**Background**

Small machine shops grind short round shafts in batches, and someone stands at the grinder to change each one. They want a small six-axis industrial arm, with a two-finger gripper and a stand, ordered from our catalogue and bolted to the machine's bed. We are a machine builder. Two fitters do all the assembly, and our paint booth has little capacity to spare.

**Goals**

- Carry 2 kg at the tool flange, besides the gripper.
- Reach at least 550 mm from the waist axis to the wrist centre, with at least 280° of waist turn.
- Move every axis at 130°/s or more.
- Return to a taught point within 0.1 mm.
- Grip shafts of 4 to 10 mm diameter, up to 0.5 kg, end-on.
- Stay where it is when the power fails.
- Carry cables and air inside the arm as far as the wrist, where swarf and doors can't catch them.

**Constraints**

- Tool flange to ISO 9409-1-31.5-4-M5, so that customers' own grippers fit.
- Controller in a separate cabinet: 200 V servo outputs, 24 V and 5 V for auxiliaries. Shop air at 5 bar.
- The stand may cover 400 × 300 mm of the bed. It must lift the arm's feet at least 180 mm, over the machine's guard rail.
- At most 50 kg complete, so that two people can set it in place.
- Coolant splashes and grinding grit; one shift a day.
- 400 a year. Tooling is written off over 2,000 arms.
- At most €9,000 to make, without the controller.

**Design reasoning**

## What the load asks of each axis

The worst case is the arm stretched level with 2 kg at the flange. I choose a 250 mm upper arm, a 130 mm elbow offset and a 250 mm forearm, with the shoulder 100 mm ahead of the waist. At the elbow's 50° limit the wrist centre is 522 mm from the shoulder, so 622 mm from the waist axis.

All motors are rated at 3,000 rpm; only J6 runs slower. A 200 W motor gives 200/314 = 0.64 N m. Through 120:1 at 72% efficiency that is 55 N m at the shoulder; 100 W would give half, too little to hold the arm out for long.

| Axis | Motor, W | Ratio | Static need, N m | Rated / peak, N m | Speed, °/s |
|---|---|---|---|---|---|
| J1 waist | 200 | 118 | none, upright axis | 28 / 85 | 153 |
| J2 shoulder | 200 | 120 | 54.5 (estimate) | 55 / 160 | 150 |
| J3 elbow | 100 | 100 | 20 (estimate) | 23 / 68 | 180 |
| J4 forearm roll | 100 | 102 | about 4 | 8 / 24 | 176 |
| J5 wrist pitch | 40 | 100 | about 4 | 5.4 / 19 | 180 |
| J6 tool roll | 20 | 50 | about 1.2 | 2.2 / 6.6 | 250 |

For J4 and J5 I put the 2 kg in the fingers, 159 mm from the wrist centre: 2 × 9.81 × 0.159 = 3.1 N m, plus about 1 N m for hand and wrist.

## Slim joints without backlash

| Choice | Taken | Alternative | Why it loses |
|---|---|---|---|
| Reducer | strain wave | planetary, 3 arcmin | 622 mm × 3/3438 = 0.54 mm of play at the wrist |
| Shoulder motor | below the pivot, by belt | in line with the pivot | a 113 mm motor on the carrier would end 194 mm from the middle; the cover ends at 117 |
| Waist motor | 47 mm behind the axis, by belt | on the axis | it blocks the way for the cables |
| Structure | cast links, thin covers | shells that carry load | every sealed opening would cut the load path |

Belts sit before the reducers, so their stretch is divided by 51 to 120 at the joint.

Shoulder and elbow share one plan. The link's drum turns between two cheeks. On the left a carrier holds a housed reducer with its own crossed roller bearing. On the right a 6812 bearing slides on a hollow stub, with 0.5 mm of end play, so that only the reducer fixes the link sideways. Both joints use the same stub, support bearing, seal and retainer, which serves the price.

Eight M8 screws on a 42 mm circle join the shoulder's reducer to the upper arm. At peak torque each takes 160/(0.021 × 8) = 952 N. An M8 tightened to 10 kN holds 1.5 kN by friction at 0.15, but presses 145 MPa on the casting under its head. That needs A356 in T6, a temper the model doesn't name yet.

The 82 mm J5 motor lies across the 92 mm forearm frame and drives the wrist by a belt along the right side. J6's motor and reducer sit in line in the wrist.

Steel pegs in polyurethane sleeves stop J1 to J5, 1° past the controlled range. At the shoulder the peg is at 62 mm radius: 160/0.062 = 2,581 N, over 20 × 11 mm of sleeve, gives 11.7 MPa at peak torque; a crash at full speed has yet to be worked out. J6 has no stop.

## Cables and air through the axes

Waist and forearm roll use hollow reducers. Guide tubes of 25 and 15 mm bore keep the harness off the fast shafts. At shoulder and elbow it passes the 50 mm bore of the stubs, away from the belts.

The waist twists 160° each way over 380 mm of free harness, or 421° a metre; the forearm twists 160° over 362 mm, or 442°. I take 600° a metre as the hoses' limit. This only works if wires and hoses slide in a loose, greased braid, tied at its two ends alone. From a block on the wrist fork, two coiled air lines go on to the gripper in the open.

## Coolant above, grit below

The shoulder's rear panel is a roof that falls 11° away from the drum. A rubber lip wipes the drum at its top edge, sponge seals its sides, and a felt strip closes the front. Around the waist a kerb rises 26 mm inside the shoulder's skirt. Two 6 mm drains drip outside it.

## A stand that can't be left loose

With estimated masses, the stretched arm tips about the stool's edge with 51 N m. Stool, base and shoulder resist with about 29 × 9.81 × 0.122 = 35 N m. So each leg has a foot plate for an M10 bolt. Posts of 80 mm on a 135 mm stool lift the feet 215 mm and leave access to the hatch under the base.

## Pieces, at 400 a year

A solid block for the base, 301 × 210 × 102 mm, would weigh 17 kg before milling. Dies for six links are too much tooling for 2,000 arms. Sand casting needs only patterns and core boxes, with 1.2° of draft and 2 mm of stock on machined faces. Ten moulds, at an assumed €10,000 each, add €50 an arm, and coloured plastic spares the paint booth. Eleven painted pieces an arm remain, 4,400 a year; the booth's room for them has to be checked.

| Pieces | Material | Process |
|---|---|---|
| Six links: base, shoulder, upper arm, elbow, forearm, wrist | aluminium A356 | sand cast, milled, painted |
| Ten covers | ABS, 2 to 3 mm walls, 1.2 to 1.5° draft | injection moulded |
| Rear panel, small covers | aluminium 5052 | laser cut, painted; panel bent |
| J2 carrier, stubs, tubes, tool flange | steel C45 | turned; carrier, stubs and flange also milled |
| J3 and J5 carriers, J6 adapter | aluminium 6061 | turned, milled |
| Input shafts | steel C45 | turned; seal tracks hardened and ground |
| Motor plates, bottom plate | steel S235 | laser cut |
| Retainers, connector plate, brackets | steel DC01 | laser cut; brackets bent |
| Hand block, gripper adapter | aluminium 6061 | milled |
| Fingers, shoulder and elbow stop blocks | steel C45 | milled |
| Stool | steel S235 | laser cut, sawn, welded, painted |
| Drum lip, felt strip | NBR, felt | die-cut |

Motors, reducers, belts, pulleys, bearings, seals and the air gripper are bought.

## Built on the bench, serviced on the bed

The fitters build each drive as a unit. For 400 arms a year, the two together have about one fitter's working day for each arm; a trial build must show if that's enough. The shoulder, with the waist reducer under it, goes on the base. Upper arm, elbow, forearm and wrist follow. Three harnesses, tested beforehand, are drawn in with their plugs on. Then the arm goes on its stand, a 4 mm pin through reamed holes sets J1 to J5 to their reference angles, and the covers close. The gripper goes on last, and the same pin sets J6 through its adapter.

To renew the waist belt, the rear panel and right cover come off, the waist harness and the motor's encoder lead are unplugged, and the motor lifts 85 mm and leaves backward. The arm stays in place.

## Check against the brief

| Target | Verdict |
|---|---|
| 2 kg at the flange | to be tested: J2 needs an estimated 54.5 of 55 N m |
| Reach 550 mm, waist 280° | met: 622 mm, 320° |
| 130°/s | met: the slowest is J2 at 150 |
| 0.1 mm repeatability | to be tested |
| Shafts 4 to 10 mm, 0.5 kg | size met: the vees' flanks hold 3.5 to 10.4 mm; grip open: a 10 mm steel shaft of 0.5 kg is 0.81 m long; held level it loads the fingers with 1.9 N m, and 42 N × 24 mm holds 1.0. Longer fingers or a stronger gripper are needed, then a test |
| Stays put without power | J1, J2, J3 and J5 have brakes; J4 and J6 rely on friction, to be tested; if they slip, they need brakes too |
| Lines inside to the wrist | met: up to the block on the wrist fork |
| ISO flange | met: four M5 on 31.5 mm, 20 mm pilot |
| 200 V, 24 V, 5 V, 5 bar | met: motors, brakes, encoders, gripper |
| Stand 400 × 300, feet 180 mm up | met: 344 × 246, 215 mm |
| 50 kg | met: 45 kg, partly estimated |
| Splashes, grit, one shift | to be tested; hood, forearm and wrist seams need seals, not in the model yet |
| €9,000 | not costed, quotes needed before release; served by shared joint parts, sand castings and motors sized per axis |

The shoulder is the weak spot. Two kilograms held in the fingers, 66 mm beyond the flange, add 1.3 N m and pass its rated torque, so a full load can't be held there stretched for long. This stays open: a 27-tooth J2 pulley in place of the 24 would give 62 N m at 133°/s; a larger motor would cost mass and width. The base's connector box overhangs the stool by 56 mm, above the bed; the buyer has to say if that space is free. The J5 encoder lead bends on a 7.5 mm radius at its plug, tighter than the 9.5 mm I'd like; it doesn't flex there, but the lead must be rerouted.

design.py (build123d, millimetres) builds the pieces and their assembly, and ends with product, the parts list, where each made piece names the folder of its shop programs. Its other words: bodies: what moves as one, the first standing still; joins: how the copies of a body hold; joints: a tree, each at 0 in the pose drawn; couples: gears, screws, belts and cables; cables: drawn only; order: each copy with the way it comes from, and how far; show: about six seconds of the product at work; stands: false if it is held, hung or bolted down; mounted: what a wall, door or bench holds; yearly: how many are made in a year; spec: the ratings, loads, sizes and flows of such a product; drives: what moves each axis; tools: tool points with their payload; harnesses: wires and cables with their ends, holds and runs, cut to length. Part 1 of 4:

FILE: design.py
"""Six-axis industrial arm of 2 kg payload, with its gripper, on a stool.

Each link has a frame of its own: x forward, y to the robot's left, z up, with all axes straight and the forearm level."""
import math
from bisect import bisect
from collections import defaultdict, namedtuple
from contextlib import contextmanager
from functools import cache
from itertools import accumulate

from build123d import *


# ---------------------------------------------------------------- axes
SHOULDER_X, SHOULDER_Z, UPPER_ARM, ELBOW_OFFSET, FOREARM, FLANGE_X = 100, 350, 250, 130, 250, 85
POSE = {"J1": -91.5, "J2": -11.5, "J3": 118.5, "J4": 36, "J5": 90, "J6": 0}
RANGE = {"J1": (-160, 160), "J2": (-45, 135), "J3": (50, 170), "J4": (-160, 160), "J5": (-120, 120), "J6": (-200, 200)}
OVERRUN = 1  # degrees from the controller's limit to where the stop's buffer touches

# ---------------------------------------------------------------- stand
STOOL_L, STOOL_W, STOOL_H, STOOL_T, STOOL_X = 344, 246, 135, 6, 20
STOOL_EDGE = 0.5  # chamfer round both faces of the top
ANGLE, ANGLE_T = 50, 5
ANCHOR_HOLE = 11  # for an M10 bolt, in a plate inside each leg
POST_D, POST_H = 25, 80
FOOT_X, FOOT_Y, FOOT_H = 102.5, 80, 12

# ---------------------------------------------------------------- skin
CAST_DRAFT, MOULD_DRAFT, STOCK = 1.2, 1.5, 2  # walls lean by these angles
SHUT_OFF = 3  # the sides of a notch in a cover lean by this angle, where core and cavity meet
BASE_R, BASE_HALF, BASE_REAR, BASE_H, BASE_WALL = 122, 103, -179, 76, 8
BOX_FRONT, BOX_UNDER = -88, 20  # the connector box overhangs the rear feet
RATING_PLATE, RATING_X, RATING_Z = (65, 44, 0.8), -16, 34
DRUM_R, DRUM_HALF = 83, 64
SKIRT_Z, SKIRT_FRONT, SKIRT_REAR, SLOPE_Z, SLOPE_R, THROAT_R = 80, 101, -98, 304, 60, 30
SHOULDER_SEAM, SHOULDER_HALF, SHOULDER_CROWN, SHOULDER_EDGE, SHOULDER_WALL = 65, 117, 2500, 12, 3
NECK_HALF, NECK_EDGE, NECK_TOP, NECK_LEAN = 55, 8, 168, 12.5
NECK_FRONT, NECK_REAR = 15, ((-66, 30), (-79, 200))
ELBOW_R, ELBOW_DRUM_HALF, LOBE, LOBE_R = 71, 54, (-49, 204), 62
ELBOW_SEAM, ELBOW_HALF, ELBOW_CROWN, ELBOW_EDGE, ELBOW_WALL = 56, 98, 500, 8, 2.5
HEAD_HALF, HEAD_FRONT, HEAD_REAR, DECK_Z = 50, 50, -13, 98
ELBOW_PLATE, ELBOW_PLATE_Z, ELBOW_PLATE_SCREWS = (84, 24), 68, [(-33, 0), (33, 0)]
HOOD_WALL, WIPER = 2.5, (20, 96, 10)
HOOD = [(x, -half, half, low, high, (3.2, 4.5), ELBOW_OFFSET) for x, half, low, high in
        ((-200, 48, 97, 166), (-160, 53, 93, 178), (-100, 58, 88, 191), (-30, 60, 85, 194), (HEAD_FRONT, 60, 84, 188))]
HOOD_EDGE = 16
FORE_ROOT, FORE_TIP, FORE_HALF, FORE_HIGH, FORE_SIDE, FORE_FLAT, FORE_WALL = 52, 305, 63, 48, 27, 37, 2
FORK_X, FORK_HALF, TIP_R, FORE_EDGE = 157, 36, 110, 1.5 * FORE_WALL
NOSE_LEFT, NOSE_RIGHT, NOSE_HALF = 252, 262, 48
FORE_BELT_SIDE = 66  # the right wall stands 3 clear of the J5 pulleys
WRIST_REAR, WRIST_FRONT, WRIST_HALF, WRIST_HIGH, WRIST_ARC, WRIST_EDGE, WRIST_WALL = -63, 81, 34.5, 43, 80, 4, 2
WRIST_RECESS, WRIST_RECESS_X = (7, 36, 1.5), 66
WRIST_SEAM, WRIST_SEAM_X = (1.5, 0.8), -17  # the seam across its top is a cast groove

# ---------------------------------------------------------------- inside
SLIP, PRESS, NIP, SNUG = 0.04, 0.04, 0.02, 0.009  # off a pilot, on a pressed seat, off the bore for a bearing or a stop dowel, and on the shaft for a small bearing
SNUG_5 = 0.008  # the same m5 fit on a 5 mm shaft
J1_SEAT, J1_DECK, J1_WELL, KERB_D, KERB_TOP, HATCH_D, HATCH_SEAT = 62, 50, 98, 177, 102, 150, 6.5
FLOOR_Z, FLOOR_T, CASE_SEAT, J1_MOTOR_Z = 103, 13, 106, 150
TUBE_D, TUBE_BORE, WAIST_TUBE_D, WAIST_TUBE_BORE = 18, 15, 28, 25
CHEEK_T, CARRIER_T, CARRIER_LIP, WEB_T = 10, 24, 5, 10
INPUT_BEARING, TAIL_BEARING, INPUT_SEAL, SUPPORT_BEARING, STUB_PILOT, STUB_D = (12, 24, 6), (8, 16, 5), (15, 26, 7), (60, 78, 10), 64, 88
FLOAT = 0.5  # end play of a bearing that only supports
DOWEL, DOWEL_OUT, ZERO_PIN = (3, 8), 3, 4  # a dowel clocks each link; a loose pin through two reamed holes masters each axis
HAND_DOWEL, DIAMOND_FIT, DIAMOND_FLANK = (5, 18), (0.03, -0.02), 30  # diamond pins: on the shank and on the head; half the angle between two flanks
TOOLING_HOLE, TOOLING_LAND, TOOLING_SUNK = 6, 16, 4.5  # fitted bolts hold the large castings on the mill, their heads below the faces
APRON_IN, PANEL_T, SLOT_Z, SLOT_DEEP, SHEET_T = 91, 3, 241, 10, 1.5
J4_SEAT, ROOT_X, ROOT_T = 14, 54, 8
BAR_IN, BAR_OUT, BAR_HIGH, BOX_END, LUG_Z, LUG_END = 40, 46, 37, 152, 26, 56.5
J5_SEAT, J5_WALL, HUB_Y, HUB_D, WRIST_BEARING = -19, 4, 31.5, 74, (35, 47, 7)
J6_SEAT, WRIST_LOW, J6_ZERO_R = 67, 34, 33
PILLAR_TOP, PLATE_T, LARGE_PLATE_T, HOOD_PLATE_T, CONNECTOR_T = 178, 4, 5, 8, 3
TIE_FOOT, TIE_HOLE, TIE_HIGH, TIE_R = 18, 12, 33, 54
FORE_CLIP, CLIP_WALL, CLIP_REACH, SADDLE_H = 8, 2, 12, 7.5
TIE_EYES, TIE_W, TIE_PAD = (TIE_HIGH - 4.5, TIE_HIGH - 14), 12, (22, 18, 2)
ADAPTER_T, ADAPTER_ARM, GRIPPER_Z, GRIPPER, JAW_T, FINGER, FINGER_GAP = 12, 6, 50, (36, 54, 26), 6, (24, 16, 20), 5

X, Y, Z = Vector(1, 0, 0), Vector(0, 1, 0), Vector(0, 0, 1)
J2, J3, J4, J5 = Vector(SHOULDER_X, 0, SHOULDER_Z), Z * UPPER_ARM, Z * ELBOW_OFFSET, X * FOREARM  # each in the link before it
ORIGIN = Vector(0, 0, 0)
FRAME = {"stand": Location(), "base": Pos(0, 0, STOOL_H + POST_H) * Rot(0, 0, -90)}
FRAME["shoulder"] = FRAME["base"] * Rot(0, 0, POSE["J1"])
FRAME["upper arm"] = FRAME["shoulder"] * Pos(J2) * Rot(0, POSE["J2"], 0)
FRAME["elbow"] = FRAME["upper arm"] * Pos(J3) * Rot(0, POSE["J3"] - 90, 0)
FRAME["forearm"] = FRAME["elbow"] * Pos(J4) * Rot(POSE["J4"], 0, 0)
FRAME["wrist"] = FRAME["forearm"] * Pos(J5) * Rot(0, POSE["J5"], 0)
FRAME["hand"] = FRAME["wrist"] * Pos(FLANGE_X, 0, 0) * Rot(POSE["J6"], 0, 0)


# ================================================================ small helpers
CUT, KEEP, ASIDE = Mode.SUBTRACT, Mode.INTERSECT, Mode.PRIVATE
UPRIGHT = (Align.CENTER, Align.CENTER, Align.MIN)
PITCH = {2: 0.4, 2.5: 0.45, 3: 0.5, 4: 0.7, 5: 0.8, 6: 1, 8: 1.25}
CLEAR = {2.5: 2.9, 3: 3.4, 4: 4.5, 5: 5.5, 6: 6.6, 8: 9}


def sin(a):
    return math.sin(math.radians(a))


def cos(a):
    return math.cos(math.radians(a))


def tan(a):
    return math.tan(math.radians(a))


def plane(at, way, x=None):
    way = Vector(way)
    return Plane(Vector(at), x_dir=x if x is not None else X if abs(way.X) < 1e-6 else Z.cross(way), z_dir=way)


def side(y):
    """The plane at y on which a side view (x, z) is drawn."""
    return Plane.XZ.offset(-y)


def polar(r, a, axis=Z):
    """A step of r square to the axis: from x toward y about z, from x toward z about y, from y toward z about x."""
    u, v = (X, Y) if abs(axis.Z) > 0.5 else (X, Z) if abs(axis.Y) > 0.5 else (Y, Z)
    return u * (r * cos(a)) + v * (r * sin(a))


def circle_of(centre, axis, pcd, count, start=0):
    return [Vector(centre) + polar(pcd / 2, start + 360 * k / count, axis) for k in range(count)]


def rod(at, way, d, length, mode=Mode.ADD, draft=0):
    """A cylinder from a point along a direction; with draft it narrows on the way."""
    with Locations(plane(at, way)):
        if draft:
            Cone(d / 2, d / 2 - length * tan(draft), length, align=UPRIGHT, mode=mode)
        else:
            Cylinder(d / 2, length, align=UPRIGHT, mode=mode)


def peg(at, way, d, length, draft=0, r=0):
    """The same as a solid of its own, its ends rounded by r."""
    solid = Solid.make_cone(d / 2, d / 2 - length * tan(draft), length, plane(at, way)) if draft else Solid.make_cylinder(d / 2, length, plane(at, way))
    return solid.fillet(r, solid.edges().filter_by(GeomType.CIRCLE)) if r else solid


def pad(at, way, size, r, height, draft=0, x=None):
    """A rectangle with round corners, drawn out along a direction."""
    with BuildPart(mode=ASIDE) as part:
        with BuildSketch(plane(at, way, x)):
            RectangleRounded(*size, r) if r else Rectangle(*size)
        extrude(amount=height, taper=draft)
    return part.part


def block(xs, ys, zs, mode=Mode.ADD, r=0, along=Axis.Z):
    """A box between limits, its edges along one axis (or all, with None) rounded by r."""
    low, high = zip(*map(sorted, (xs, ys, zs)))
    box = Solid.make_box(*(b - a for a, b in zip(low, high)), Plane(low))
    add(box.fillet(r, box.edges().filter_by(along) if along else box.edges()) if r else box, mode=mode)


def corner(sketch, x, y):
    return sketch.vertices().sort_by_distance((x, y, 0))[0]


def ridges(solid, parting):
    """The sharp outward edges of a solid, above the parting."""
    normals = defaultdict(list)
    for face in solid.faces():
        for edge in face.edges():
            if parting.to_local_coords(edge @ 0.5).Z > 0.1:
                normals[edge].append(face.normal_at(edge @ 0.5))
    return [edge for edge, n in normals.items() if n[0].get_angle(n[-1]) > 30 and not solid.is_inside(edge @ 0.5 + (n[0] - n[-1]) * 0.05)]


def two_circles(a, ra, b, rb):
    """The outline round two circles."""
    a, b = Vector(*a), Vector(*b)
    heading, spread = math.degrees(math.atan2((b - a).Y, (b - a).X)), math.degrees(math.acos((ra - rb) / (b - a).length))
    with BuildSketch(mode=ASIDE) as outline:
        with BuildLine():
            first = ThreePointArc(*(a + polar(ra, heading + t) for t in (spread, 180, -spread)))
            second = ThreePointArc(*(b + polar(rb, heading + t) for t in (-spread, 0, spread)))
            Line(first @ 1, second @ 0)
            Line(second @ 1, first @ 0)
        make_face()
    return outline.sketch


# ================================================================ lofted bodies
def section(x, y0, y1, z0, z1, n, mid, slope, half_of):
    """The upper (1) or lower (-1) half of the outline across X at x. n: 2 an ellipse, 6 nearly square."""
    y, half = (y0 + y1) / 2, (y1 - y0) / 2
    high, power = (z1 - mid, n[0]) if half_of > 0 else (z0 - mid, n[1])
    lean = min(slope * abs(high), 0.6 * half)
    turns = [k * math.pi / 400 for k in range(401)]
    rise = [abs(math.sin(t)) ** (2 / power) if 0 < k < 400 else 0 for k, t in enumerate(turns)]
    fine = [Vector(x, y + (half - lean * r) * math.copysign(abs(math.cos(t)) ** (2 / power), math.cos(t)), mid + high * r) for t, r in zip(turns, rise)]
    run = [0, *accumulate((b - a).length for a, b in zip(fine, fine[1:]))]
    spots = [(bisect(run, s := run[-1] * k / 12) - 1, s) for k in range(1, 12)]
    points = [fine[0], *(fine[i] + (fine[i + 1] - fine[i]) * ((s - run[i]) / (run[i + 1] - run[i])) for i, s in spots), fine[-1]]
    ways = [Vector(0, -lean, way * high).normalized() * (run[-1] / 12) for way in (1, -1)]
    return Wire([Edge.make_spline(points, ways, parameters=list(range(13)), scale=False), Edge.make_line((x, y0, mid), (x, y1, mid))])


def rounded(row, depth):
    """Rows that close a flat end with an edge of that radius."""
    x, y0, y1, z0, z1, n, mid = row
    return [(x + depth * (1 - math.sqrt(1 - f * f)), y0 + (edge := abs(depth) * (1 - f)), y1 - edge, z0 + edge, z1 - edge, n, mid)
            for f in (0.12, 0.2, 0.3, 0.4, 0.5, 0.6, 0.7, 0.8, 0.87, 0.93, 0.97, 0.99, 1)]


def even(rows, count=28):
    """Rows at even steps, on curves that pass through the given ones and never overshoot them."""
    flat = [r[:5] for r in rows]
    steps = [math.hypot(b[0] - a[0], max(abs(v - u) for u, v in zip(a[1:], b[1:]))) for a, b in zip(flat, flat[1:])]
    rates = [[(v - u) / h for u, v in zip(a, b)] for a, b, h in zip(flat, flat[1:], steps)]
    slopes = [rates[0], *([2 * p * q / (p + q) if p * q > 0 else 0 for p, q in zip(a, b)] for a, b in zip(rates, rates[1:])), rates[-1]]
    out = []
    for i in range(count):
        s, k = i * sum(steps) / (count - 1), 0
        while k < len(steps) - 1 and s > steps[k]:
            s, k = s - steps[k], k + 1
        t, h = s / steps[k], steps[k]
        out.append((*((1 + 2 * t) * (1 - t) ** 2 * a + t * (1 - t) ** 2 * h * p + t * t * (3 - 2 * t) * b + t * t * (t - 1) * h * q
                      for a, b, p, q in zip(flat[k], flat[k + 1], slopes[k], slopes[k + 1])), *rows[0][5:]))
    return out


# ================================================================ the skin: outer bodies, and with an inset the rooms in them
def slope_angle():
    """How steeply the shoulder's back rises to the drum."""
    dx, dz = SHOULDER_X - SKIRT_REAR, SHOULDER_Z - SLOPE_Z
    return math.degrees(math.atan2(dz, dx) + math.asin(DRUM_R / math.hypot(dx, dz)))


def pear(inset, bottom=None):
    """Side view of the shoulder."""
    a, r, low = slope_angle(), DRUM_R - inset, bottom or SKIRT_Z + inset
    rear, front, knee = SKIRT_REAR + inset, SKIRT_FRONT - inset, SLOPE_Z - inset * tan((90 - a) / 2)
    throat = SHOULDER_Z - math.sqrt(r * r - (front - SHOULDER_X) ** 2)
    top = (SHOULDER_X - r * sin(a), SHOULDER_Z + r * cos(a))
    with BuildSketch(mode=ASIDE) as outline:
        with BuildLine():
            Polyline(top, (rear, knee), (rear, low), (front, low), (front, throat))
            ThreePointArc((front, throat), (SHOULDER_X + r, SHOULDER_Z), top)
        make_face()
        fillet(corner(outline, rear, knee), SLOPE_R - inset)
        fillet(corner(outline, front, throat), THROAT_R + inset)
    return outline.sketch


def egg(inset):
    """Side view of the elbow covers."""
    return two_circles((0, UPPER_ARM), ELBOW_R - inset, LOBE, LOBE_R - inset)


def crowned(outline, seam, top, middle, crown, edge):
    """A drafted cap from the seam outward, with a domed face and a round edge."""
    with BuildPart(mode=ASIDE) as cap:
        extrude(side(seam) * outline, top - seam + 1, dir=Y, taper=MOULD_DRAFT)
        with Locations((middle[0], top - crown, middle[1])):
            Sphere(crown, mode=KEEP)
        fillet([e for e in cap.faces().filter_by(GeomType.SPHERE).edges() if e.center().Z > SKIRT_Z], edge)
    return cap.part


@cache
def shoulder_skin(inset=0):
    with BuildPart(mode=ASIDE) as skin:
        add(crowned(pear(inset, SKIRT_Z - 20), SHOULDER_SEAM, SHOULDER_HALF - inset, (40, 260), SHOULDER_CROWN - inset, SHOULDER_EDGE - inset))
        split(bisect_by=plane((0, SHOULDER_SEAM, SKIRT_Z + inset), (0, -sin(MOULD_DRAFT), cos(MOULD_DRAFT))))
    return skin.part


@cache
def elbow_skin(inset=0):
    return crowned(egg(inset), ELBOW_SEAM, ELBOW_HALF - inset, (LOBE[0] / 2, (LOBE[1] + UPPER_ARM) / 2), ELBOW_CROWN - inset, ELBOW_EDGE - inset)


@cache
def hood_skin(half_of, inset=0):
    """The upper (1) or lower (-1) half of the hood; its two end faces are drafted."""
    rows = [(x, y0 + inset, y1 - inset, z0 + inset, z1 - inset, n, mid) for x, y0, y1, z0, z1, n, mid in HOOD]
    rows = rounded((rows[0][0] + inset, *rows[0][1:]), HOOD_EDGE - inset) + rows[1:-1] + [(HEAD_FRONT + 2, *rows[-1][1:])]
    with BuildPart(mode=ASIDE) as skin:
        add(Solid.make_loft([section(*row, tan(MOULD_DRAFT), half_of) for row in even(rows)]))
        for x, way in ((HOOD[0][0] + 0.5, 1), (HEAD_FRONT, -1)):
            split(bisect_by=plane((x + way * inset, 0, ELBOW_OFFSET), (way * cos(MOULD_DRAFT), 0, -half_of * sin(MOULD_DRAFT))))
    return skin.part


@cache
def forearm_skin(inset=0):
    """The upper half of the forearm: a chamfered fork with sloping noses and arched tips."""
    half, right, gap, end, slant = FORE_HALF - inset, inset - FORE_BELT_SIDE, FORK_HALF + inset, FORE_TIP + 1, inset * 0.4
    with BuildPart(mode=ASIDE) as skin:
        with BuildSketch() as plan:
            Polygon((FORE_ROOT + inset, right), (NOSE_RIGHT, right), (end, inset - NOSE_HALF - 2), (end, -gap), (FORK_X - inset, -gap),
                    (FORK_X - inset, gap), (end, gap), (end, NOSE_HALF - inset), (NOSE_LEFT, half), (FORE_ROOT + inset, half), align=None)
            fillet([corner(plan, FORK_X, y) for y in (-gap, gap)], 6 + inset)
            fillet([corner(plan, NOSE_RIGHT, right), corner(plan, NOSE_LEFT, half)], 12 - inset)
        extrude(amount=FORE_HIGH + 1, taper=MOULD_DRAFT)
        with BuildSketch(Plane.YZ) as front:
            run = (FORE_HIGH - FORE_SIDE) / (FORE_HALF - FORE_FLAT)
            foot = FORE_FLAT - slant + (FORE_HIGH - inset + 1) / run
            Polygon((-foot, -1), (foot, -1), (FORE_FLAT - slant, FORE_HIGH - inset), (slant - FORE_FLAT, FORE_HIGH - inset), align=None)
            fillet(front.vertices().group_by(Axis.Y)[-1], 24 - inset)
        extrude(amount=end + 1, mode=KEEP)
        with BuildSketch(Plane.XZ):
            with Locations((FORE_TIP - TIP_R, -3)):
                Circle(TIP_R - inset)
                Rectangle(2 * TIP_R, 2 * TIP_R, align=(Align.MAX, Align.CENTER))
        extrude(amount=FORE_BELT_SIDE + 1, both=True, mode=KEEP)
        fillet(ridges(skin.solid(), Plane.XY), FORE_EDGE - inset)
    return skin.part


@cache
def wrist_skin(inset=0):
    """The upper half of the wrist: a box with an arched rear."""
    with BuildPart(mode=ASIDE) as skin:
        with BuildSketch():
            with Locations((WRIST_FRONT - inset, 0)):
                Rectangle(WRIST_FRONT - WRIST_REAR + 5, 2 * (WRIST_HALF - inset), align=(Align.MAX, Align.CENTER))
        extrude(amount=WRIST_HIGH - inset, taper=CAST_DRAFT)
        rod((WRIST_REAR + WRIST_ARC, -50, -2), Y, 2 * (WRIST_ARC - inset), 100, KEEP)
        fillet([e for e in skin.edges() if e.center().Z > 1], WRIST_EDGE - inset)
    return skin.part


def base_plan(inset=0, rear=BASE_REAR - STOCK - 1):
    with BuildSketch(mode=ASIDE) as plan:
        half, r = BASE_HALF - inset, BASE_R - inset
        x = math.sqrt(r * r - half * half)
        with BuildLine():
            Polyline((x, half), (rear + inset, half), (rear + inset, -half), (x, -half))
            ThreePointArc((x, -half), (r, 0), (x, half))
        make_face()
        fillet([corner(plan, x, y) for y in (-half, half)], 20 - inset)
        fillet(plan.vertices().group_by(Axis.X)[0], 6)
    return plan.sketch


def neck_front(z):
    return NECK_FRONT + (NECK_TOP - z) * tan(NECK_LEAN)


def neck_outline(inset=0):
    (x0, z0), (x1, z1) = NECK_REAR
    with BuildSketch(mode=ASIDE) as outline:
        Polygon((x0 + inset, z0), (neck_front(z0) - inset, z0), (neck_front(z1) - inset, z1), (x1 + inset, z1), align=None)
    return outline.sketch


def slab(outline, half, edge, draft=CAST_DRAFT):
    """A side view drawn out to both sides of the parting, with draft and round edges."""
    with BuildPart(mode=ASIDE) as part:
        extrude(side(0) * outline, half, dir=Y, taper=draft)
        if edge:
            fillet(part.faces().sort_by(Axis.Y)[-1].edges(), edge)
        mirror(about=Plane.XZ)
    return part.part


def disc(r, at=(0, 0)):
    with BuildSketch(mode=ASIDE) as outline:
        with Locations(at):
            Circle(r)
    return outline.sketch


# ================================================================ machined features
# A cut starts at its spots and goes depth into the metal, against way. opening: the diameter that is open already.
Cut = namedtuple("Cut", "kind spots way d depth through opening size x arc pitch", defaults=(False, 0, None, None, None, None))


def tapped(spots, way, m, depth, through=False, pitch=None):
    return Cut("tap", [Vector(p) for p in spots], way, m, depth, through, pitch=pitch or PITCH[m])


def drilled(spots, way, d, depth):
    return Cut("drill", [Vector(p) for p in spots], way, d, depth, True)


def reamed(spots, way, d, depth, through=True):
    return Cut("ream", [Vector(p) for p in spots], way, d, depth, through)


def pocket(spots, way, d, depth, opening=0):
    return Cut("pocket", [Vector(p) for p in spots], way, d, depth, opening=opening)


def bored(at, way, d, depth, opening=0):
    """A seat with a lead-in; up to 100 across it is fine-bored."""
    return Cut("bore", [Vector(at)], way, d, depth, opening=opening)


def spot_faced(spots, way, d, stock=STOCK + 1, opening=0):
    return pocket([Vector(p) + way * stock for p in spots], way, d, stock, opening)


def faced(at, way, size, stock=STOCK + 1, x=None):
    return Cut("face", [Vector(at) + way * stock], way, 0, stock, size=size, x=x)


def window(at, way, size, r, depth, x=None):
    return Cut("window", [Vector(at)], way, 2 * r, depth, size=size, x=x)


def groove(centre, way, r, angles, width, depth):
    return Cut("groove", [Vector(centre)], way, width, depth, arc=[Vector(centre) + polar(r, a, way) for a in (angles[0], sum(angles) / 2, angles[1])])


KEY_SUNK, KEY_LENGTH = {3: 1.8, 4: 2.5}, {3: 10, 4: 14}  # DIN 6885, by width: how deep a key lies in its shaft, and its length


def keyseat(d, z, width, length):
    return Cut("keyseat", [Vector(d / 2, 0, z)], X, width, KEY_SUNK[width], size=(length, width), x=Z)


def lifted(cut, by):
    """The spots of a cut, moved out of the metal."""
    return [p + cut.way * by for p in cut.spots]


def clearance(cut, thickness, gap=0):
    """Holes for the screws of a tapped pattern, in a piece that lies on it."""
    return drilled(lifted(cut, gap + thickness), cut.way, CLEAR[cut.d], thickness)


LEAD_IN, REAMED_OFF, REAMER_ROOM = 0.5, 0.2, 1


def machine(cuts):
    """Takes the cuts from the part that is being built."""
    for cut in cuts.values() if isinstance(cuts, dict) else cuts:
        down = -cut.way
        if cut.kind in ("face", "window"):
            add(pad(cut.spots[0], down, cut.size, cut.d / 2, cut.depth, x=cut.x), mode=CUT)
        elif cut.kind == "keyseat":
            with BuildSketch(plane(cut.spots[0], down, cut.x), mode=ASIDE) as slot:
                SlotOverall(*cut.size)
            extrude(slot.sketch, cut.depth, dir=down, mode=CUT)
        elif cut.kind == "groove":
            top = plane(cut.spots[0], down)
            with BuildSketch(top, mode=ASIDE) as slot:
                SlotArc(Edge.make_three_point_arc(*((q.X, q.Y) for q in map(top.to_local_coords, cut.arc))), cut.d)
            extrude(slot.sketch, cut.depth, dir=down, mode=CUT)
        else:
            r, steps = cut.d / 2, [(cut.d / 2, 0), (cut.d / 2, cut.depth)]
            if cut.kind == "bore":
                steps[:1] = [(r + LEAD_IN, 0), (r, LEAD_IN)]
            if cut.kind == "tap" and not cut.through:
                core = r - cut.pitch / 2
                steps += [(core, cut.depth), (core, cut.depth + 3 * cut.pitch)]
            if cut.kind == "ream" and not cut.through:
                steps += [(r - REAMED_OFF / 2, cut.depth), (r - REAMED_OFF / 2, cut.depth + REAMER_ROOM)]
            outline = Face(Wire.make_polygon([(0, 0, 0), *((a, 0, b) for a, b in steps), (0, 0, steps[-1][1])]))
            tool = Solid.revolve(outline, 360, Axis.Z)
            add([plane(p, down) * tool for p in cut.spots], mode=CUT)


# ================================================================ catalogue sizes of motors, belts and reducers
Motor = namedtuple("Motor", "watts frame stator brake encoder pilot pcd screw screws flange shaft reach grams amps")
MOTOR = {"J1": Motor(200, 60, 58, 33, 22, 50, 70, 5, 4, 6, 11, 30, 1500, 1.4),
         "J3": Motor(100, 40, 52, 30, 20, 30, 46, 4, 2, 5, 8, 20, 850, 0.8),
         "J4": Motor(100, 40, 52, 0, 20, 30, 46, 4, 2, 5, 8, 14, 600, 0.8),
         "J5": Motor(40, 40, 36, 26, 20, 30, 46, 4, 2, 5, 8, 14, 560, 0.5),
         "J6": Motor(20, 25, 43, 0, 18, 20, 28, 2.5, 2, 4, 5, 16, 150, 0.4)}
MOTOR["J2"] = MOTOR["J1"]
KEY_WIDTH = {8: 3, 11: 4, 25: 3, 38: 4}  # by shaft; the two hollow shafts take small keys

# HTD by pitch: what the tips lie under the pitch circle, on the diameter, depth and radius of a groove, its flare, radius of a tip, thickness of a flange
Htd = namedtuple("Htd", "under deep root flare tip rim")
HTD = {3: Htd(0.76, 1.28, 0.91, 15, 0.3, 1), 5: Htd(1.14, 2.2, 1.6, 8, 0.48, 1.5)}
# Each pulley is keyed, with a set screw over the key. hub: diameter and length, behind the first flange
Pulley = namedtuple("Pulley", "name pitch teeth bore width flanges hub screw")
NARROW_PULLEY = Pulley("Narrow pulley", 3, 24, 8, 7, 1, None, 3)
Belt = namedtuple("Belt", "length width back driver driven")
BELT = {"J1": Belt(228, 9, 1.2, Pulley("J1 motor pulley", 3, 26, 11, 11, 2, (24, 7), 3), Pulley("J1 pulley", 3, 60, 38, 11, 1, (52, 7), 3)),
        "J2": Belt(425, 9, 1.7, Pulley("J2 motor pulley", 5, 24, 11, 11, 2, (28, 7), 4), Pulley("J2 pulley", 5, 24, 11, 11, 1, (28, 7), 4)),
        "J3": Belt(261, 6, 1.2, Pulley("J3 motor pulley", 3, 24, 8, 7, 2, (20, 6), 3), Pulley("J3 pulley", 3, 24, 8, 7, 1, (20, 4.5), 3)),
        "J4": Belt(186, 6, 1.2, NARROW_PULLEY, Pulley("J4 pulley", 3, 48, 25, 9, 1, (38, 7), 3)),
        "J5": Belt(309, 6, 1.2, Pulley("J5 motor pulley", 3, 24, 8, 7, 2, None, 3), NARROW_PULLEY)}


def tip_d(p):
    return round(p.pitch * p.teeth / math.pi - HTD[p.pitch].under, 2)


def pulley_width(p):
    return p.width + p.flanges * HTD[p.pitch].rim


def centres(b):
    """Centre distance of a belt's pulleys."""
    free, step = b.length - b.driver.pitch * (b.driver.teeth + b.driven.teeth) / 2, b.driver.pitch * (b.driven.teeth - b.driver.teeth) / math.pi
    return (free + math.sqrt(free * free - 2 * step * step)) / 4


# Shoulder and elbow share one plan: a housed strain wave unit on a carrier in the left cheek, a hollow stub in the right one
Pivot = namedtuple("Pivot", "size ratio grams rim body pilot length output out_pcd out_m ring_pcd wave centre cheek carrier_m pulley_y motor_angle tie_angle")
PIVOT = {"J2": Pivot(25, 120, 1500, 107, 86, 67, 46, 58, 42, 8, 96, 61, J2, 76, 5, 91, 249, 90),
         "J3": Pivot(20, 100, 980, 93, 72, 56, 38, 45, 32, 6, 82, 49, J3, 66, 4, 79, 227, 115)}
ZERO_ANGLE, CARRIER_DOWEL_ANGLE = 50, 112.5
# Waist and forearm roll share another: a housed unit with a hollow shaft, through which the harness runs on the axis. Lengths from its output face
Hollow = namedtuple("Hollow", "output output_to pilot out_pcd out_screws case case_from case_to case_pcd case_screws case_start m shaft bore length wave")
HOLLOW = {"J1": Hollow(90, 19.5, 60, 77, 12, 115, 20, CASE_SEAT - J1_SEAT, 102, 12, 0, 4, 38, 29, 71, 61),
          "J4": Hollow(64, 16.5, 45, 54, 8, 84, 17, ROOT_X - J4_SEAT, 74, 6, 45, 3, 25, 19, 65, 43)}
MOTOR_AT = {j: p.centre + Y * p.cheek + polar(centres(BELT[j]), p.motor_angle, Y) for j, p in PIVOT.items()}
MOTOR_AT["J1"] = Vector(-centres(BELT["J1"]), 0, J1_MOTOR_Z)  # behind the axis, where it lifts out once the rear panel is off
MOTOR_AT["J4"] = J4 + X * (HEAD_REAR - PLATE_T) + Z * centres(BELT["J4"])
MOTOR_AT["J5"] = J5 - Y * BAR_OUT - X * centres(BELT["J5"])
# Each motor's flange: z along its shaft, x toward the pulley that it drives (J2: upward).
MOTOR_PLANE = {"J1": plane(MOTOR_AT["J1"], -Z, X), "J2": plane(MOTOR_AT["J2"], Y, Z),
               "J3": plane(MOTOR_AT["J3"], Y, -polar(1, PIVOT["J3"].motor_angle, Y)),
               "J4": plane(MOTOR_AT["J4"], X, -Z), "J5": plane(MOTOR_AT["J5"], -Y, X), "J6": plane(X * (J6_SEAT - 27), X, Z)}
SMALL_PLATE_SLOTS = [(x, y) for x in (3, 15) for y in (-28, 28)]
LARGE_PLATE_SLOTS = [(x, y) for x in (-39, 39) for y in (-12, 12)]
J1_PLATE_SLOTS = [(x, y) for x in (-11, 11) for y in (-37, 37)]

# Each stop is a steel peg in a polyurethane buffer, at a radius and an angle about its axis
Stop = namedtuple("Stop", "r angle peg buffer length")
STOP = {"J1": Stop(72, 0, 20, 26, 12), "J2": Stop(62, 180, 20, 26, 12), "J3": Stop(56, 265, 15, 20, 10), "J4": Stop(37, 45, 6, 9, 7), "J5": Stop(29, 0, 6, 9, 7)}
STOP_FLANGE = {"J2": ((54, 28), 40, 6), "J3": ((44, 22), 32, 5)}  # size, span and thread of its two screws
STOP_FLANGE_T, STOP_PIN = 6, {"J1": 40, "J4": 20, "J5": 20}


def stop_angles(joint, width):
    """Centres of the two round seats of that width in which a stop's buffer lands."""
    s, (low, high) = STOP[joint], RANGE[joint]
    zero, reach = s.angle - 90 * (joint == "J3"), OVERRUN - math.degrees((width - s.buffer) / 2 / s.r)
    return zero + low - reach, zero + high + reach


def output_dowel(joint):
    """Where the dowel stands in a reducer's output face."""
    if joint in PIVOT:
        return polar(PIVOT[joint].output / 2 - 3.5, 22.5)
    return X * HOLLOW[joint].out_pcd / 2 if joint in HOLLOW else polar(12, 90) if joint == "J5" else polar(8, 45)


def hollow_output(joint):
    """Where the screws go into a hollow unit's output."""
    h = HOLLOW[joint]
    return circle_of(ORIGIN, Z, h.out_pcd, h.out_screws, 180 / h.out_screws)


def hollow_case(joint):
    h = HOLLOW[joint]
    return circle_of(Z * h.case_to, Z, h.case_pcd, h.case_screws, h.case_start)


def on_motor(joint, spots, z=0):
    return [MOTOR_PLANE[joint].from_local_coords((x, y, z)) for x, y, *_ in spots]


def motor_holes(m, z=0):
    return circle_of(Z * z, Z, m.pcd, m.screws, 45)


def output_y(p):
    return p.cheek + CARRIER_LIP - CARRIER_T - p.length


# The output face of each reducer, in the link that is screwed to it; z points into the reducer
OUTPUT = {"J1": plane(Z * J1_SEAT, Z), **{j: plane(Y * output_y(p), Y) for j, p in PIVOT.items()}, "J4": plane(X * ROOT_X, -X, Y),
          "J5": plane(Y * J5_SEAT, -Y), "J6": plane(X * (J6_SEAT + 8 - FLANGE_X), -X, Z)}


def dowel_seat(joint, depth):
    return reamed([OUTPUT[joint].from_local_coords(output_dowel(joint))], OUTPUT[joint].z_dir, DOWEL[0], depth)


def stop_plane(joint):
    """Where a stop block lies on the right cheek: z into the cheek, x along its flange."""
    p, s = PIVOT[joint], STOP[joint]
    return plane(p.centre - Y * p.cheek + polar(s.r, s.angle, Y), Y, polar(1, s.angle + 90, Y))


def stop_screws(joint):
    return [X * (way * STOP_FLANGE[joint][1] / 2) for way in (-1, 1)]


def cheek_cuts(joint):
    """Seats in the two cheeks that carry a pivot and its motor."""
    p, frame = PIVOT[joint], MOTOR[joint].frame
    left, right = p.centre + Y * p.cheek, p.centre - Y * p.cheek
    slots, m = (LARGE_PLATE_SLOTS, 5) if joint == "J2" else (SMALL_PLATE_SLOTS, 4)
    return {"carrier seat": bored(left, Y, p.rim + 1, CHEEK_T + 0.5, p.rim - 10),
            "carrier": tapped(circle_of(left, Y, p.rim + 12, 8), Y, p.carrier_m, CHEEK_T, True),
            "carrier dowel": reamed([left + polar(p.rim / 2 + 6, CARRIER_DOWEL_ANGLE, Y)], Y, DOWEL[0], CHEEK_T),
            "motor window": window(MOTOR_AT[joint], Y, (frame + 4, frame + 3), 7, CHEEK_T + 4, MOTOR_PLANE[joint].x_dir),
            "motor plate": tapped(on_motor(joint, slots), Y, m, CHEEK_T + 1, True),
            "stub seat": bored(right, -Y, STUB_PILOT, CHEEK_T + 0.5, STUB_PILOT - 10),
            "stub": tapped(circle_of(right, Y, STUB_D - 12, 4), -Y, 5, CHEEK_T, True),
            "stop seat": bored(stop_plane(joint).origin, -Y, STOP[joint].buffer + 1, CHEEK_T + 0.5),
            "stop": tapped(map(stop_plane(joint).from_local_coords, stop_screws(joint)), -Y, STOP_FLANGE[joint][2], CHEEK_T, True),
            "cheek zero": reamed([right + polar(STOP[joint].r, ZERO_ANGLE, Y)], -Y, ZERO_PIN, CHEEK_T)}


def cheek_cores(joint):
    """The two large seats are cast with stock in them."""
    p = PIVOT[joint]
    return [peg(p.centre, way, d - 3 * STOCK, p.cheek + 10) for way, d in ((Y, p.rim), (-Y, STUB_PILOT))]


def drum_cuts(joint):
    """Seats in the drum that turns on a pivot."""
    p, s = PIVOT[joint], STOP[joint]
    end, out, tie = p.cheek - CHEEK_T - 2, output_y(p), polar(TIE_R, p.tie_angle, Y)
    return {"left end": spot_faced([Y * end], Y, 2 * p.cheek + 18 - 6 * (joint == "J3"), opening=2 * p.cheek - 10),
            "boss": spot_faced([Y * (out + 2)], Y, p.output + 12),
            "output seat": bored(Y * (out + 2), Y, p.output, 2),
            "output": drilled(circle_of(Y * out, Y, p.out_pcd, 8), Y, CLEAR[p.out_m], WEB_T + STOCK),
            "output dowel": dowel_seat(joint, WEB_T + STOCK),
            "right end": spot_faced([-Y * end], -Y, 2 * p.cheek + 18 - 6 * (joint == "J3"), opening=64),
            "bearing seat": bored(-Y * end, -Y, SUPPORT_BEARING[1] - NIP, SUPPORT_BEARING[2], 64),
            "bearing shoulder": pocket([-Y * (end - 10)], -Y, 74, s.length - 6, 64),
            "screw face": spot_faced([Y * (out - WEB_T)], -Y, p.out_pcd + 18),
            "tie hole": pocket([tie - Y * end], -Y, 21, s.length + 7),
            "tie face": spot_faced([tie + Y * (out - WEB_T + 1)], -Y, 21),
            "tie": tapped([tie + Y * (out - WEB_T + 1)], -Y, 4, 7, True),
            "drum zero": reamed([polar(s.r, ZERO_ANGLE, Y) - Y * end], -Y, ZERO_PIN, 6, False),
            "stop groove": groove(-Y * end, -Y, s.r, stop_angles(joint, s.buffer + 1), s.buffer + 1, s.length)}


def drum_room(joint, r):
    """The hollow of a drum, and the web that stays standing in it."""
    p = PIVOT[joint]
    end, out = p.cheek - CHEEK_T - 2, output_y(p)
    return ([peg(Y * (STOP[joint].length + 3 - end), Y, 2 * r, 2 * end, r=3), peg(-Y * (end + 5), Y, 68, 25)],
            [peg(Y * (out - WEB_T), Y, 2 * r + 4, WEB_T - 2), peg(Y * (out - WEB_T - STOCK), Y, p.output + 10, WEB_T + 2 + 2 * STOCK, r=1.5)])


def casting(outside, room, cuts):
    with BuildPart() as part:
        add(outside)
        add(room, mode=CUT)
        machine(cuts)
    return part.part


def tooling_lands(spots, half):
    """Cast recesses in both side faces, for the heads of the bolts that hold a casting on the mill."""
    return [peg((x, hand * (half - TOOLING_SUNK), z), Y * hand, TOOLING_LAND, 10, -6) for x, z in spots for hand in (1, -1)]


def tooling_holes(spots, half, depth):
    return {f"{word} tooling": reamed([(x, hand * (half - TOOLING_SUNK), z) for x, z in spots], Y * hand, TOOLING_HOLE, depth) for word, hand in (("left", 1), ("right", -1))}


def box_outline(xs, zs, r):
    with BuildSketch(mode=ASIDE) as outline:
        with Locations((sum(xs) / 2, sum(zs) / 2)):
            RectangleRounded(abs(xs[1] - xs[0]), abs(zs[1] - zs[0]), r)
    return outline.sketch


# ================================================================ base
FEET = [Vector(x, y, 0) for x in (FOOT_X, -FOOT_X) for y in (FOOT_Y, -FOOT_Y)]
SOCKET_Z, HATCH_PLATE_D = 48, 176  # rear sockets and bottom hatch
J1_ZERO_Z, BASE_TIE = 95, Vector(-50, 20.5, J1_DECK)
BASE_CUTS = {
    "underside": faced((3, 0, 0), -Z, (250, 220)),
    "hatch": pocket([ORIGIN], -Z, HATCH_PLATE_D + 1, HATCH_SEAT, HATCH_D - 4),
    "bottom plate": tapped(circle_of(Z * HATCH_SEAT, Z, HATCH_PLATE_D - 13, 4, 45), -Z, 4, FOOT_H - HATCH_SEAT, True),
    "bolts": drilled(FEET, -Z, CLEAR[8], FOOT_H + 1),
    "deck": spot_faced([Z * J1_DECK], -Z, 130),
    "tube": bored(Z * J1_DECK, -Z, WAIST_TUBE_D, J1_SEAT - J1_DECK + STOCK + 1),
    "tie": tapped([BASE_TIE], -Z, 4, 8),
    "bond": tapped([(-45, -32, J1_DECK)], -Z, 4, 9),
    "top": spot_faced([Z * KERB_TOP], Z, KERB_D + 2, opening=110),
    "case room": pocket([Z * KERB_TOP], Z, HOLLOW["J1"].case + 3, KERB_TOP - BASE_H - 1, 98),
    "stop way": groove(Z * KERB_TOP, Z, STOP["J1"].r, stop_angles("J1", STOP["J1"].buffer + 1), STOP["J1"].buffer + 1, STOP["J1"].length),
    "well": pocket([Z * (BASE_H + 1)], Z, J1_WELL, BASE_H + 1 - J1_SEAT),
    "output seat": bored(Z * J1_SEAT, Z, HOLLOW["J1"].pilot, 2.5),
    "output": drilled([p + Z * J1_SEAT for p in hollow_output("J1")], Z, CLEAR[4], J1_SEAT - J1_DECK),
    "output dowel": dowel_seat("J1", J1_SEAT - J1_DECK),
    "tooling": drilled(circle_of(Z * (J1_SEAT + STOCK), Z, 50, 4), Z, CLEAR[6], J1_SEAT - J1_DECK + 2 * STOCK),
    "zero": reamed([(-KERB_D / 2, 0, J1_ZERO_Z)], -X, ZERO_PIN, (KERB_D - HOLLOW["J1"].case - 3) / 2),
    "bolt ways": pocket([p + Z * (BASE_H + 1) for p in FEET[2:]], Z, 16, BASE_H - FOOT_H + 2),
    "bolt faces": spot_faced([p + Z * (FOOT_H - 1) for p in FEET[:2]], Z, 16),
    "rear": faced((BASE_REAR, 0, SOCKET_Z), -X, (215, 66)),
    "connector plate": tapped([(BASE_REAR, y, SOCKET_Z + z) for y in (-82, 82) for z in (-13, 13)], -X, 4, 7, True),
    "datum": faced((-24, -BASE_HALF - 2, 4), -Y, (60, 20)),
    "earth face": spot_faced([(-130, 2 - BASE_HALF, 35)], -Y, 10),
    "earth": tapped([(-130, 2 - BASE_HALF, 35)], -Y, 4, 7, True)}


def base_feet():
    return [pad((p.X - math.copysign(12, p.X), p.Y + math.copysign(5.5, p.Y), -STOCK), Z, (50, 38), 8, FOOT_H + STOCK, CAST_DRAFT) for p in FEET]


@cache
def base_outside():
    with BuildPart(mode=ASIDE) as part:
        extrude(Plane.XY.offset(-STOCK) * base_plan(), BASE_H + STOCK, taper=CAST_DRAFT)
        fillet(part.faces().sort_by(Axis.Z)[-1].edges(), 2)
        rod(Z * (BASE_H - 1), Z, KERB_D, KERB_TOP + STOCK - BASE_H + 1, draft=CAST_DRAFT)  # the kerb stands up inside the skirt and keeps splashes out
        rod(Z * (KERB_TOP + STOCK), -Z, KERB_D - 22, KERB_TOP + STOCK - BASE_H, CUT, 3)
        fillet([e for e in part.edges().filter_by(GeomType.CIRCLE) if e.is_closed and e.radius > 60 and e.center().Z < KERB_TOP - 1], 3)
        add(pad((1 - STOP["J1"].r, 0, BASE_H - 1), Z, (32, 40), 8, KERB_TOP + STOCK - BASE_H + 1, CAST_DRAFT))  # the waist's stop lug
        rod(Z * BASE_H, -Z, J1_WELL - 2 * STOCK, BASE_H - J1_SEAT - STOCK, CUT, 3)
        add(base_feet())
        add(pad((-24, -BASE_HALF, -STOCK), Z, (48, 8), 2, 11, CAST_DRAFT))  # locating edge
    return part.part


@cache
def base_room():
    with BuildPart(mode=ASIDE) as part:
        extrude(Plane.XY.offset(FOOT_H) * base_plan(BASE_WALL), BASE_H - BASE_WALL - FOOT_H)
        block((BASE_REAR - 10, BOX_FRONT + BASE_WALL), (-120, 120), (0, BOX_UNDER + BASE_WALL), CUT)
        fillet(part.faces().sort_by(Axis.Z)[-1].edges(), 3)
        for p in FEET[2:]:  # the rear bolts stand in shafts of their own, shut off from the wiring
            add(pad(p + Vector(0, math.copysign(8, p.Y)), Z, (26, 42), 12, BASE_H), mode=CUT)
        add([peg(Z * (J1_DECK - STOCK), Z, 124, 30, r=3), peg(Z * (J1_DECK + 10), Z, KERB_D + 10, 20, r=3)], mode=CUT)  # the deck holds the reducer all round
        add([peg(Vector(p.X, p.Y, J1_DECK + TOOLING_SUNK), -Z, TOOLING_LAND - 1, 10, -3) for p in BASE_CUTS["tooling"].spots])
        rod(-Z * 5, Z, HATCH_D, 20)
        block((BASE_REAR - 10, BASE_REAR + 10), (-71, 71), (SOCKET_Z - 16, SOCKET_Z + 16), r=5, along=Axis.X)
    with BuildPart(mode=ASIDE) as under:
        block((BASE_REAR - 10, BOX_FRONT), (-120, 120), (-5, BOX_UNDER))
        add(base_feet(), mode=CUT)
    return [part.part, under.part]


def make_base():
    return casting(base_outside(), base_room(), BASE_CUTS)


# ================================================================ shoulder frame
PANEL_X, REAR_X, RIGHT_CHEEK = SKIRT_FRONT - PANEL_T, SKIRT_REAR + SHEET_T, -PIVOT["J2"].cheek
FRONT_WALL_TOP, REAR_WALL_TOP, PILLAR_SEAT = SLOT_Z + 14, 198, CASE_SEAT + 3
SHOULDER_TOOLING = [(-78, 150), (70, 135), (-4, 296), (78, 266)]
CABLE_WINDOW, WINDOW_TIE = Vector(48, RIGHT_CHEEK, 245), Vector(46, RIGHT_CHEEK, 283.5)
WELL_TIE, WELL_TIE_WAY = Vector(-6, RIGHT_CHEEK + CHEEK_T, 260), polar(1, 140, Y)  # inside the cheek, for the J1 motor's leads
BOARD, BOARD_AT, SPACER = (96, 56), Vector(-30, RIGHT_CHEEK, 263), 5
BOARD_HOLES = [(x, y) for x in (-43, 43) for y in (-23, 23)]
CELL_D, CELL_L, CELL_PITCH, CELLS, HOLDER_AT = 17, 33, 20, 5, Vector(-24, RIGHT_CHEEK, 189)
KEEPER, KEEPER_HOLES = (CELLS * CELL_PITCH + 2, 9, 11), [(x, 0, 0) for x in (-1.5 * CELL_PITCH, 1.5 * CELL_PITCH)]
KEEPER_PLANE = plane(HOLDER_AT + Z * (CELL_L / 2 + 0.4 + KEEPER[1] / 2), -Y)
# The rear panel's top is a roof that falls from the drum to the back, low enough for the arm to lean over it
ROOF_Z, ROOF_RISE, ROOF_LENGTH, ROOF_R = 298, 11, 113, 30
CROSS_BAR, DRUM_SEAL_T, DRUM_SEAL_SQUEEZE = (17, 10), 2, 0.3
ROOF = plane(Vector(SKIRT_REAR, 0, ROOF_Z) + polar(ROOF_LENGTH, ROOF_RISE, Y), polar(1, ROOF_RISE + 90, Y), polar(1, ROOF_RISE, Y))  # from its upper edge
BAR_TOP, ROOF_SCREWS = ROOF.offset(DRUM_SEAL_SQUEEZE - DRUM_SEAL_T - SHEET_T), [(-CROSS_BAR[0] / 2, y) for y in (-50, 0, 50)]

SHOULDER_CUTS = {
    **tooling_holes(SHOULDER_TOOLING, -RIGHT_CHEEK, CHEEK_T - TOOLING_SUNK),
    "left": faced((42, -RIGHT_CHEEK, 265), Y, (290, 345)), "right": faced((42, RIGHT_CHEEK, 265), -Y, (290, 345)),
    **cheek_cuts("J2"),
    "cable window": window(CABLE_WINDOW, -Y, (36, 60), 12, CHEEK_T + 1),
    "belt window": window((-20, RIGHT_CHEEK, 144), -Y, (84, 46), 12, CHEEK_T + 1),  # for a hand and a gauge at the J1 belt
    "board": tapped([BOARD_AT + Vector(x, 0, z) for x, z in BOARD_HOLES], -Y, 3, 7),
    "holder": tapped([HOLDER_AT + X * x for x in (-CELL_PITCH, CELL_PITCH)], -Y, 3, 7),
    "keeper": tapped(map(KEEPER_PLANE.from_local_coords, KEEPER_HOLES), -Y, 3, 7),
    "tie": tapped([(80, RIGHT_CHEEK, 236)], -Y, 4, 8),
    "window tie": tapped([WINDOW_TIE], -Y, 4, CHEEK_T, True),
    "well tie": tapped([WELL_TIE - Y * CHEEK_T], -Y, 4, CHEEK_T, True),
    "bond": tapped([(64, RIGHT_CHEEK, 294), (68, RIGHT_CHEEK, 168)], -Y, 4, CHEEK_T, True),
    "underside": spot_faced([Z * FLOOR_Z], -Z, 2 * APRON_IN - 2, STOCK + 2, 60),
    "case seat": bored(Z * FLOOR_Z, -Z, HOLLOW["J1"].case, CASE_SEAT - FLOOR_Z, 60),
    "pulley way": pocket([Z * CASE_SEAT], -Z, 70, FLOOR_T - 2, 50),
    "case": tapped(map(OUTPUT["J1"].from_local_coords, hollow_case("J1")), -Z, 4, FLOOR_Z + FLOOR_T - CASE_SEAT, True),
    "pillar heads": pocket(on_motor("J1", J1_PLATE_SLOTS, J1_MOTOR_Z - FLOOR_Z), -Z, 13, PILLAR_SEAT - FLOOR_Z),
    "pillars": reamed(on_motor("J1", J1_PLATE_SLOTS, J1_MOTOR_Z - PILLAR_SEAT), -Z, 10, FLOOR_Z + FLOOR_T - PILLAR_SEAT),
    "stop pin": reamed([polar(STOP["J1"].r, STOP["J1"].angle) + Z * FLOOR_Z], -Z, STOP["J1"].peg, STOP_PIN["J1"] - STOP["J1"].length),
    "drains": drilled([(73, y, FLOOR_Z - STOCK - 1) for y in (-58, 58)], -Z, 6, FLOOR_T + STOCK + 1),  # they drip outside the kerb
    "front": window((PANEL_X + 12, 0, SKIRT_Z), -Z, (24, 160), 11, FLOOR_Z + FLOOR_T - SKIRT_Z),
    "zero": reamed([(REAR_X, 0, J1_ZERO_Z)], -X, ZERO_PIN, -REAR_X - APRON_IN),
    "panel low": tapped([(PANEL_X, y, SKIRT_Z + 9) for y in (-57, 57)], X, 3, 7, True),
    "panel high": tapped([(PANEL_X - SLOT_DEEP, y, SLOT_Z) for y in (-40, 40)], X, 3, 8, True),
    "rear": faced((REAR_X, 0, 140), -X, (136, 130)),
    "rear panel": tapped([(REAR_X, y, z) for y in (-54, 54) for z in (SKIRT_Z + 12, 190)], -X, 3, 8, True),
    "roof": tapped(map(BAR_TOP.from_local_coords, ROOF_SCREWS), ROOF.z_dir, 3, 6)}


@cache
def shoulder_outside():
    with BuildPart(mode=ASIDE) as part:
        add(slab(pear(SHOULDER_WALL + 0.2, FLOOR_Z - STOCK - 1), STOCK - RIGHT_CHEEK, 0))
        add(slab(box_outline((APRON_IN, PANEL_X + STOCK + 0.8), (SKIRT_Z + 1, FLOOR_Z + FLOOR_T - 2), 3), DRUM_HALF - 1, 0))  # aprons for the panels
        add(slab(box_outline((REAR_X - STOCK - 0.8, -APRON_IN), (SKIRT_Z + 1, 200), 3), DRUM_HALF - 1, 0))
        add(tooling_lands(SHOULDER_TOOLING, -RIGHT_CHEEK), mode=CUT)
    return part.part


@cache
def shoulder_room():
    inner, wall_x = -RIGHT_CHEEK - CHEEK_T, PANEL_X - SLOT_DEEP
    with BuildPart(mode=ASIDE) as part:
        block((-89, wall_x - 8), (-inner, inner), (FLOOR_Z + FLOOR_T, 460), r=3, along=None)
        pin = SHOULDER_CUTS["stop pin"]
        add(pad(pin.spots[0] + X * 6, Z, (46, 40), 12, pin.depth), mode=CUT)
        rod(pin.spots[0] + Z * pin.depth, Z, pin.d + 2, 6)  # room for the reamer to run out beside the front wall
        block((-120, -60), (-inner, inner), (REAR_WALL_TOP, 460), r=3, along=Axis.X)
        block((wall_x, 210), (-inner, inner), (FLOOR_Z + FLOOR_T - 2, 460), r=3, along=None)
        block((50, 120), (-inner, inner), (FRONT_WALL_TOP, 460))
        add(pad(BAR_TOP.from_local_coords((-CROSS_BAR[0] / 2, -80, -CROSS_BAR[1] / 2)), Y, CROSS_BAR, 3, 160, x=ROOF.x_dir), mode=CUT)  # ties the cheeks and carries the roof
        rod(Z * (FLOOR_Z - 10), Z, 64, 30)
        add(cheek_cores("J2"))
    return part.part


def make_shoulder_frame():
    return casting(shoulder_outside(), shoulder_room(), SHOULDER_CUTS)


# ================================================================ upper arm
ARM_WALL, ARM_CHEEK = 6, PIVOT["J3"].cheek
NECK_FACE = plane(Vector(neck_front(123), 0, 123) - polar(SHEET_T, NECK_LEAN, Y), polar(1, NECK_LEAN, Y), Y)
NECK_COVER, NECK_SCREWS = (98, 84), [(-44, 37), (44, 37), (0, -37)]
ARM_TOOLING, WEB_TOOLING = [(-94, 196), (-58, 262)], [polar(62, a, Y) + Y * (output_y(PIVOT["J2"]) - 2) for a in (-15, 20)]
ARM_CUTS = {
    **tooling_holes(ARM_TOOLING, ARM_CHEEK, CHEEK_T - TOOLING_SUNK),
    "web tooling": reamed(WEB_TOOLING, Y, TOOLING_HOLE, WEB_T - 2),
    "bolt ways": drilled([(p.X, -DRUM_HALF - STOCK, p.Z) for p in WEB_TOOLING], -Y, 13, STOP["J2"].length + 9),
    "left": faced((-20, ARM_CHEEK, 231), Y, (190, 186)), "right": faced((-20, -ARM_CHEEK, 231), -Y, (190, 186)),
    **cheek_cuts("J3"), **drum_cuts("J2"),
    "cable window": window((-55, -ARM_CHEEK, 177), -Y, (40, 42), 12, CHEEK_T + 4),
    "cheek tie": tapped([(-44, -ARM_CHEEK, 212)], -Y, 4, CHEEK_T, True),
    "bond": tapped([(-78, -ARM_CHEEK, 210)], -Y, 4, CHEEK_T, True),
    "neck face": window(NECK_FACE.from_local_coords((0, 2, 3)), NECK_FACE.z_dir, (NECK_COVER[0] + 16, NECK_COVER[1] + 5), 7, 3, Y),
    "neck window": window(NECK_FACE.origin, NECK_FACE.z_dir, (72, 60), 10, ARM_WALL, Y),
    "neck cover": tapped([NECK_FACE.from_local_coords(p) for p in NECK_SCREWS], NECK_FACE.z_dir, 3, 6)}


@cache
def upper_arm_outside():
    with BuildPart(mode=ASIDE) as part:
        add(slab(disc(DRUM_R + 1), DRUM_HALF + STOCK, 0))
        add(slab(neck_outline(), NECK_HALF, NECK_EDGE))
        add(slab(disc(LOBE_R + 0.5, LOBE), NECK_HALF, 0))
        add(slab(egg(ELBOW_WALL + 0.2), ARM_CHEEK + STOCK, 0))
        add(tooling_lands(ARM_TOOLING, ARM_CHEEK), mode=CUT)
    return part.part


@cache
def upper_arm_room():
    hollow, web = drum_room("J2", DRUM_R - 7)
    gap = ARM_CHEEK - CHEEK_T
    with BuildPart(mode=ASIDE) as part:
        add(slab(neck_outline(ARM_WALL), NECK_HALF - ARM_WALL, 3))
        block((-20, 40), (-60, 60), (NECK_TOP - ARM_WALL, 210), CUT)
        add(peg((LOBE[0], -gap, LOBE[1]), Y, 2 * (LOBE_R - 7), 2 * gap, r=5) - pad((-40, 0, 238), Z, (200, 200), 0, 40) - pad((30, 0, 100), Z, (100, 200), 0, 140))
        add(hollow)
        add(web, mode=CUT)
        rod(J3 - Y * gap, Y, 2 * ELBOW_R + 5, 2 * gap)  # the fork
        block((-24, 90), (-gap, gap), (NECK_TOP, 340))
        block((-130, 0), (-gap, gap), (244, 340))
        add(cheek_cores("J3"))
    return part.part


def make_upper_arm():
    return casting(upper_arm_outside(), upper_arm_room(), ARM_CUTS)


# ================================================================ elbow block
ELBOW_FACE, J4_ZERO = plane((HEAD_FRONT - 2, 0, ELBOW_PLATE_Z), X, Y), Vector(0, 36.5, -28.5)
J4_UNIT = plane(J4 + X * ROOT_X, -X, Y)
ELBOW_CUTS = {
    **drum_cuts("J3"),
    "front": faced(J4 + X * HEAD_FRONT, X, (110, 110), 4),
    "reducer seat": bored(J4 + X * HEAD_FRONT, X, HOLLOW["J4"].case, HEAD_FRONT - J4_SEAT, 46),
    "reducer": tapped(map(J4_UNIT.from_local_coords, hollow_case("J4")), X, 3, 9),
    "roll zero": reamed([J4 + J4_ZERO + X * HEAD_FRONT], X, ZERO_PIN, 8, False),
    "plate seat": window(ELBOW_FACE.offset(2).origin, X, (ELBOW_PLATE[0] + 1, ELBOW_PLATE[1] + 1), 3.5, 2, Y),
    "tie window": window(ELBOW_FACE.origin, X, (54, 16), 6, 10, Y),
    "plate": tapped(map(ELBOW_FACE.from_local_coords, ELBOW_PLATE_SCREWS), X, 3, 5, True),
    "rear": window(J4 + Vector(HEAD_REAR - 4, 0, 14), -X, (116, 84), 11, 4),
    "pulley room": pocket([J4 + X * HEAD_REAR], -X, 56, J4_SEAT - HEAD_REAR + 1, 46),
    "belt room": window(J4 + Vector(HEAD_REAR, 0, 34), -X, (41, 58), 11, 17),
    "motor plate": tapped(on_motor("J4", SMALL_PLATE_SLOTS, PLATE_T), -X, 4, 9),
    "bond": tapped([(HEAD_REAR, y, 114) for y in (-39, 39)], -X, 4, 9),
    "deck": window((-39, 0, DECK_Z + 3), Z, (45, 120), 9, 3),
    "hood plate": tapped([(x, y, DECK_Z) for x in (-42, -32) for y in (-41, 41)], Z, 4, 9),
    "hood face": spot_faced([J4 + Vector(28, 0, HEAD_HALF - 1)], Z, 16),
    "hood": tapped([J4 + Vector(28, 0, HEAD_HALF - 1)], Z, 3, 7.5, True)}


@cache
def elbow_outside():
    with BuildPart(mode=ASIDE) as part:
        with BuildSketch(Plane.YZ.offset(HEAD_REAR - 10)):
            with Locations((0, ELBOW_OFFSET)):
                Circle(HEAD_HALF)
                Rectangle(2 * HEAD_HALF, 60, align=(Align.CENTER, Align.MAX))
        extrude(amount=90)
        add(slab(box_outline((HEAD_REAR - 3, HEAD_FRONT + 3), (80, 190), 4), HEAD_HALF + 2, 0), mode=KEEP)
        add(slab(box_outline((-HEAD_HALF, HEAD_HALF - 0.5), (0, DECK_Z + STOCK), 6), HEAD_HALF, 4))
        add(slab(disc(ELBOW_R), ELBOW_DRUM_HALF + STOCK, 0))
    return part.part


@cache
def elbow_room():
    hollow, web = drum_room("J3", ELBOW_R - 6)
    with BuildPart(mode=ASIDE) as part:
        block((-44, 43), (-44, 44), (20, 80), r=4, along=None)
        block((-43, -20), (-32, 32), (60, DECK_Z + 10), r=6)
        add(hollow)
        add(web, mode=CUT)
        rod(J4 + X * (HEAD_REAR - 10), X, 50, 60)
        add(peg(J4 + X * (J4_SEAT + STOCK), X, 79, 60, r=3))
    return part.part


def make_elbow_block():
    return casting(elbow_outside(), elbow_room(), ELBOW_CUTS)


# ================================================================ forearm frame
LUGS = [Vector(x, y, -LUG_Z) for x in (82, 222) for y in (-52, 52)]
FORE_TIE, FORE_BOND = Vector(180, BAR_OUT, -CLIP_REACH), Vector(204, BAR_OUT, -30)
J5_LUG_Y, J5_STUB_SCREWS = HUB_Y + 1.5, (30, -30, 150, 210)
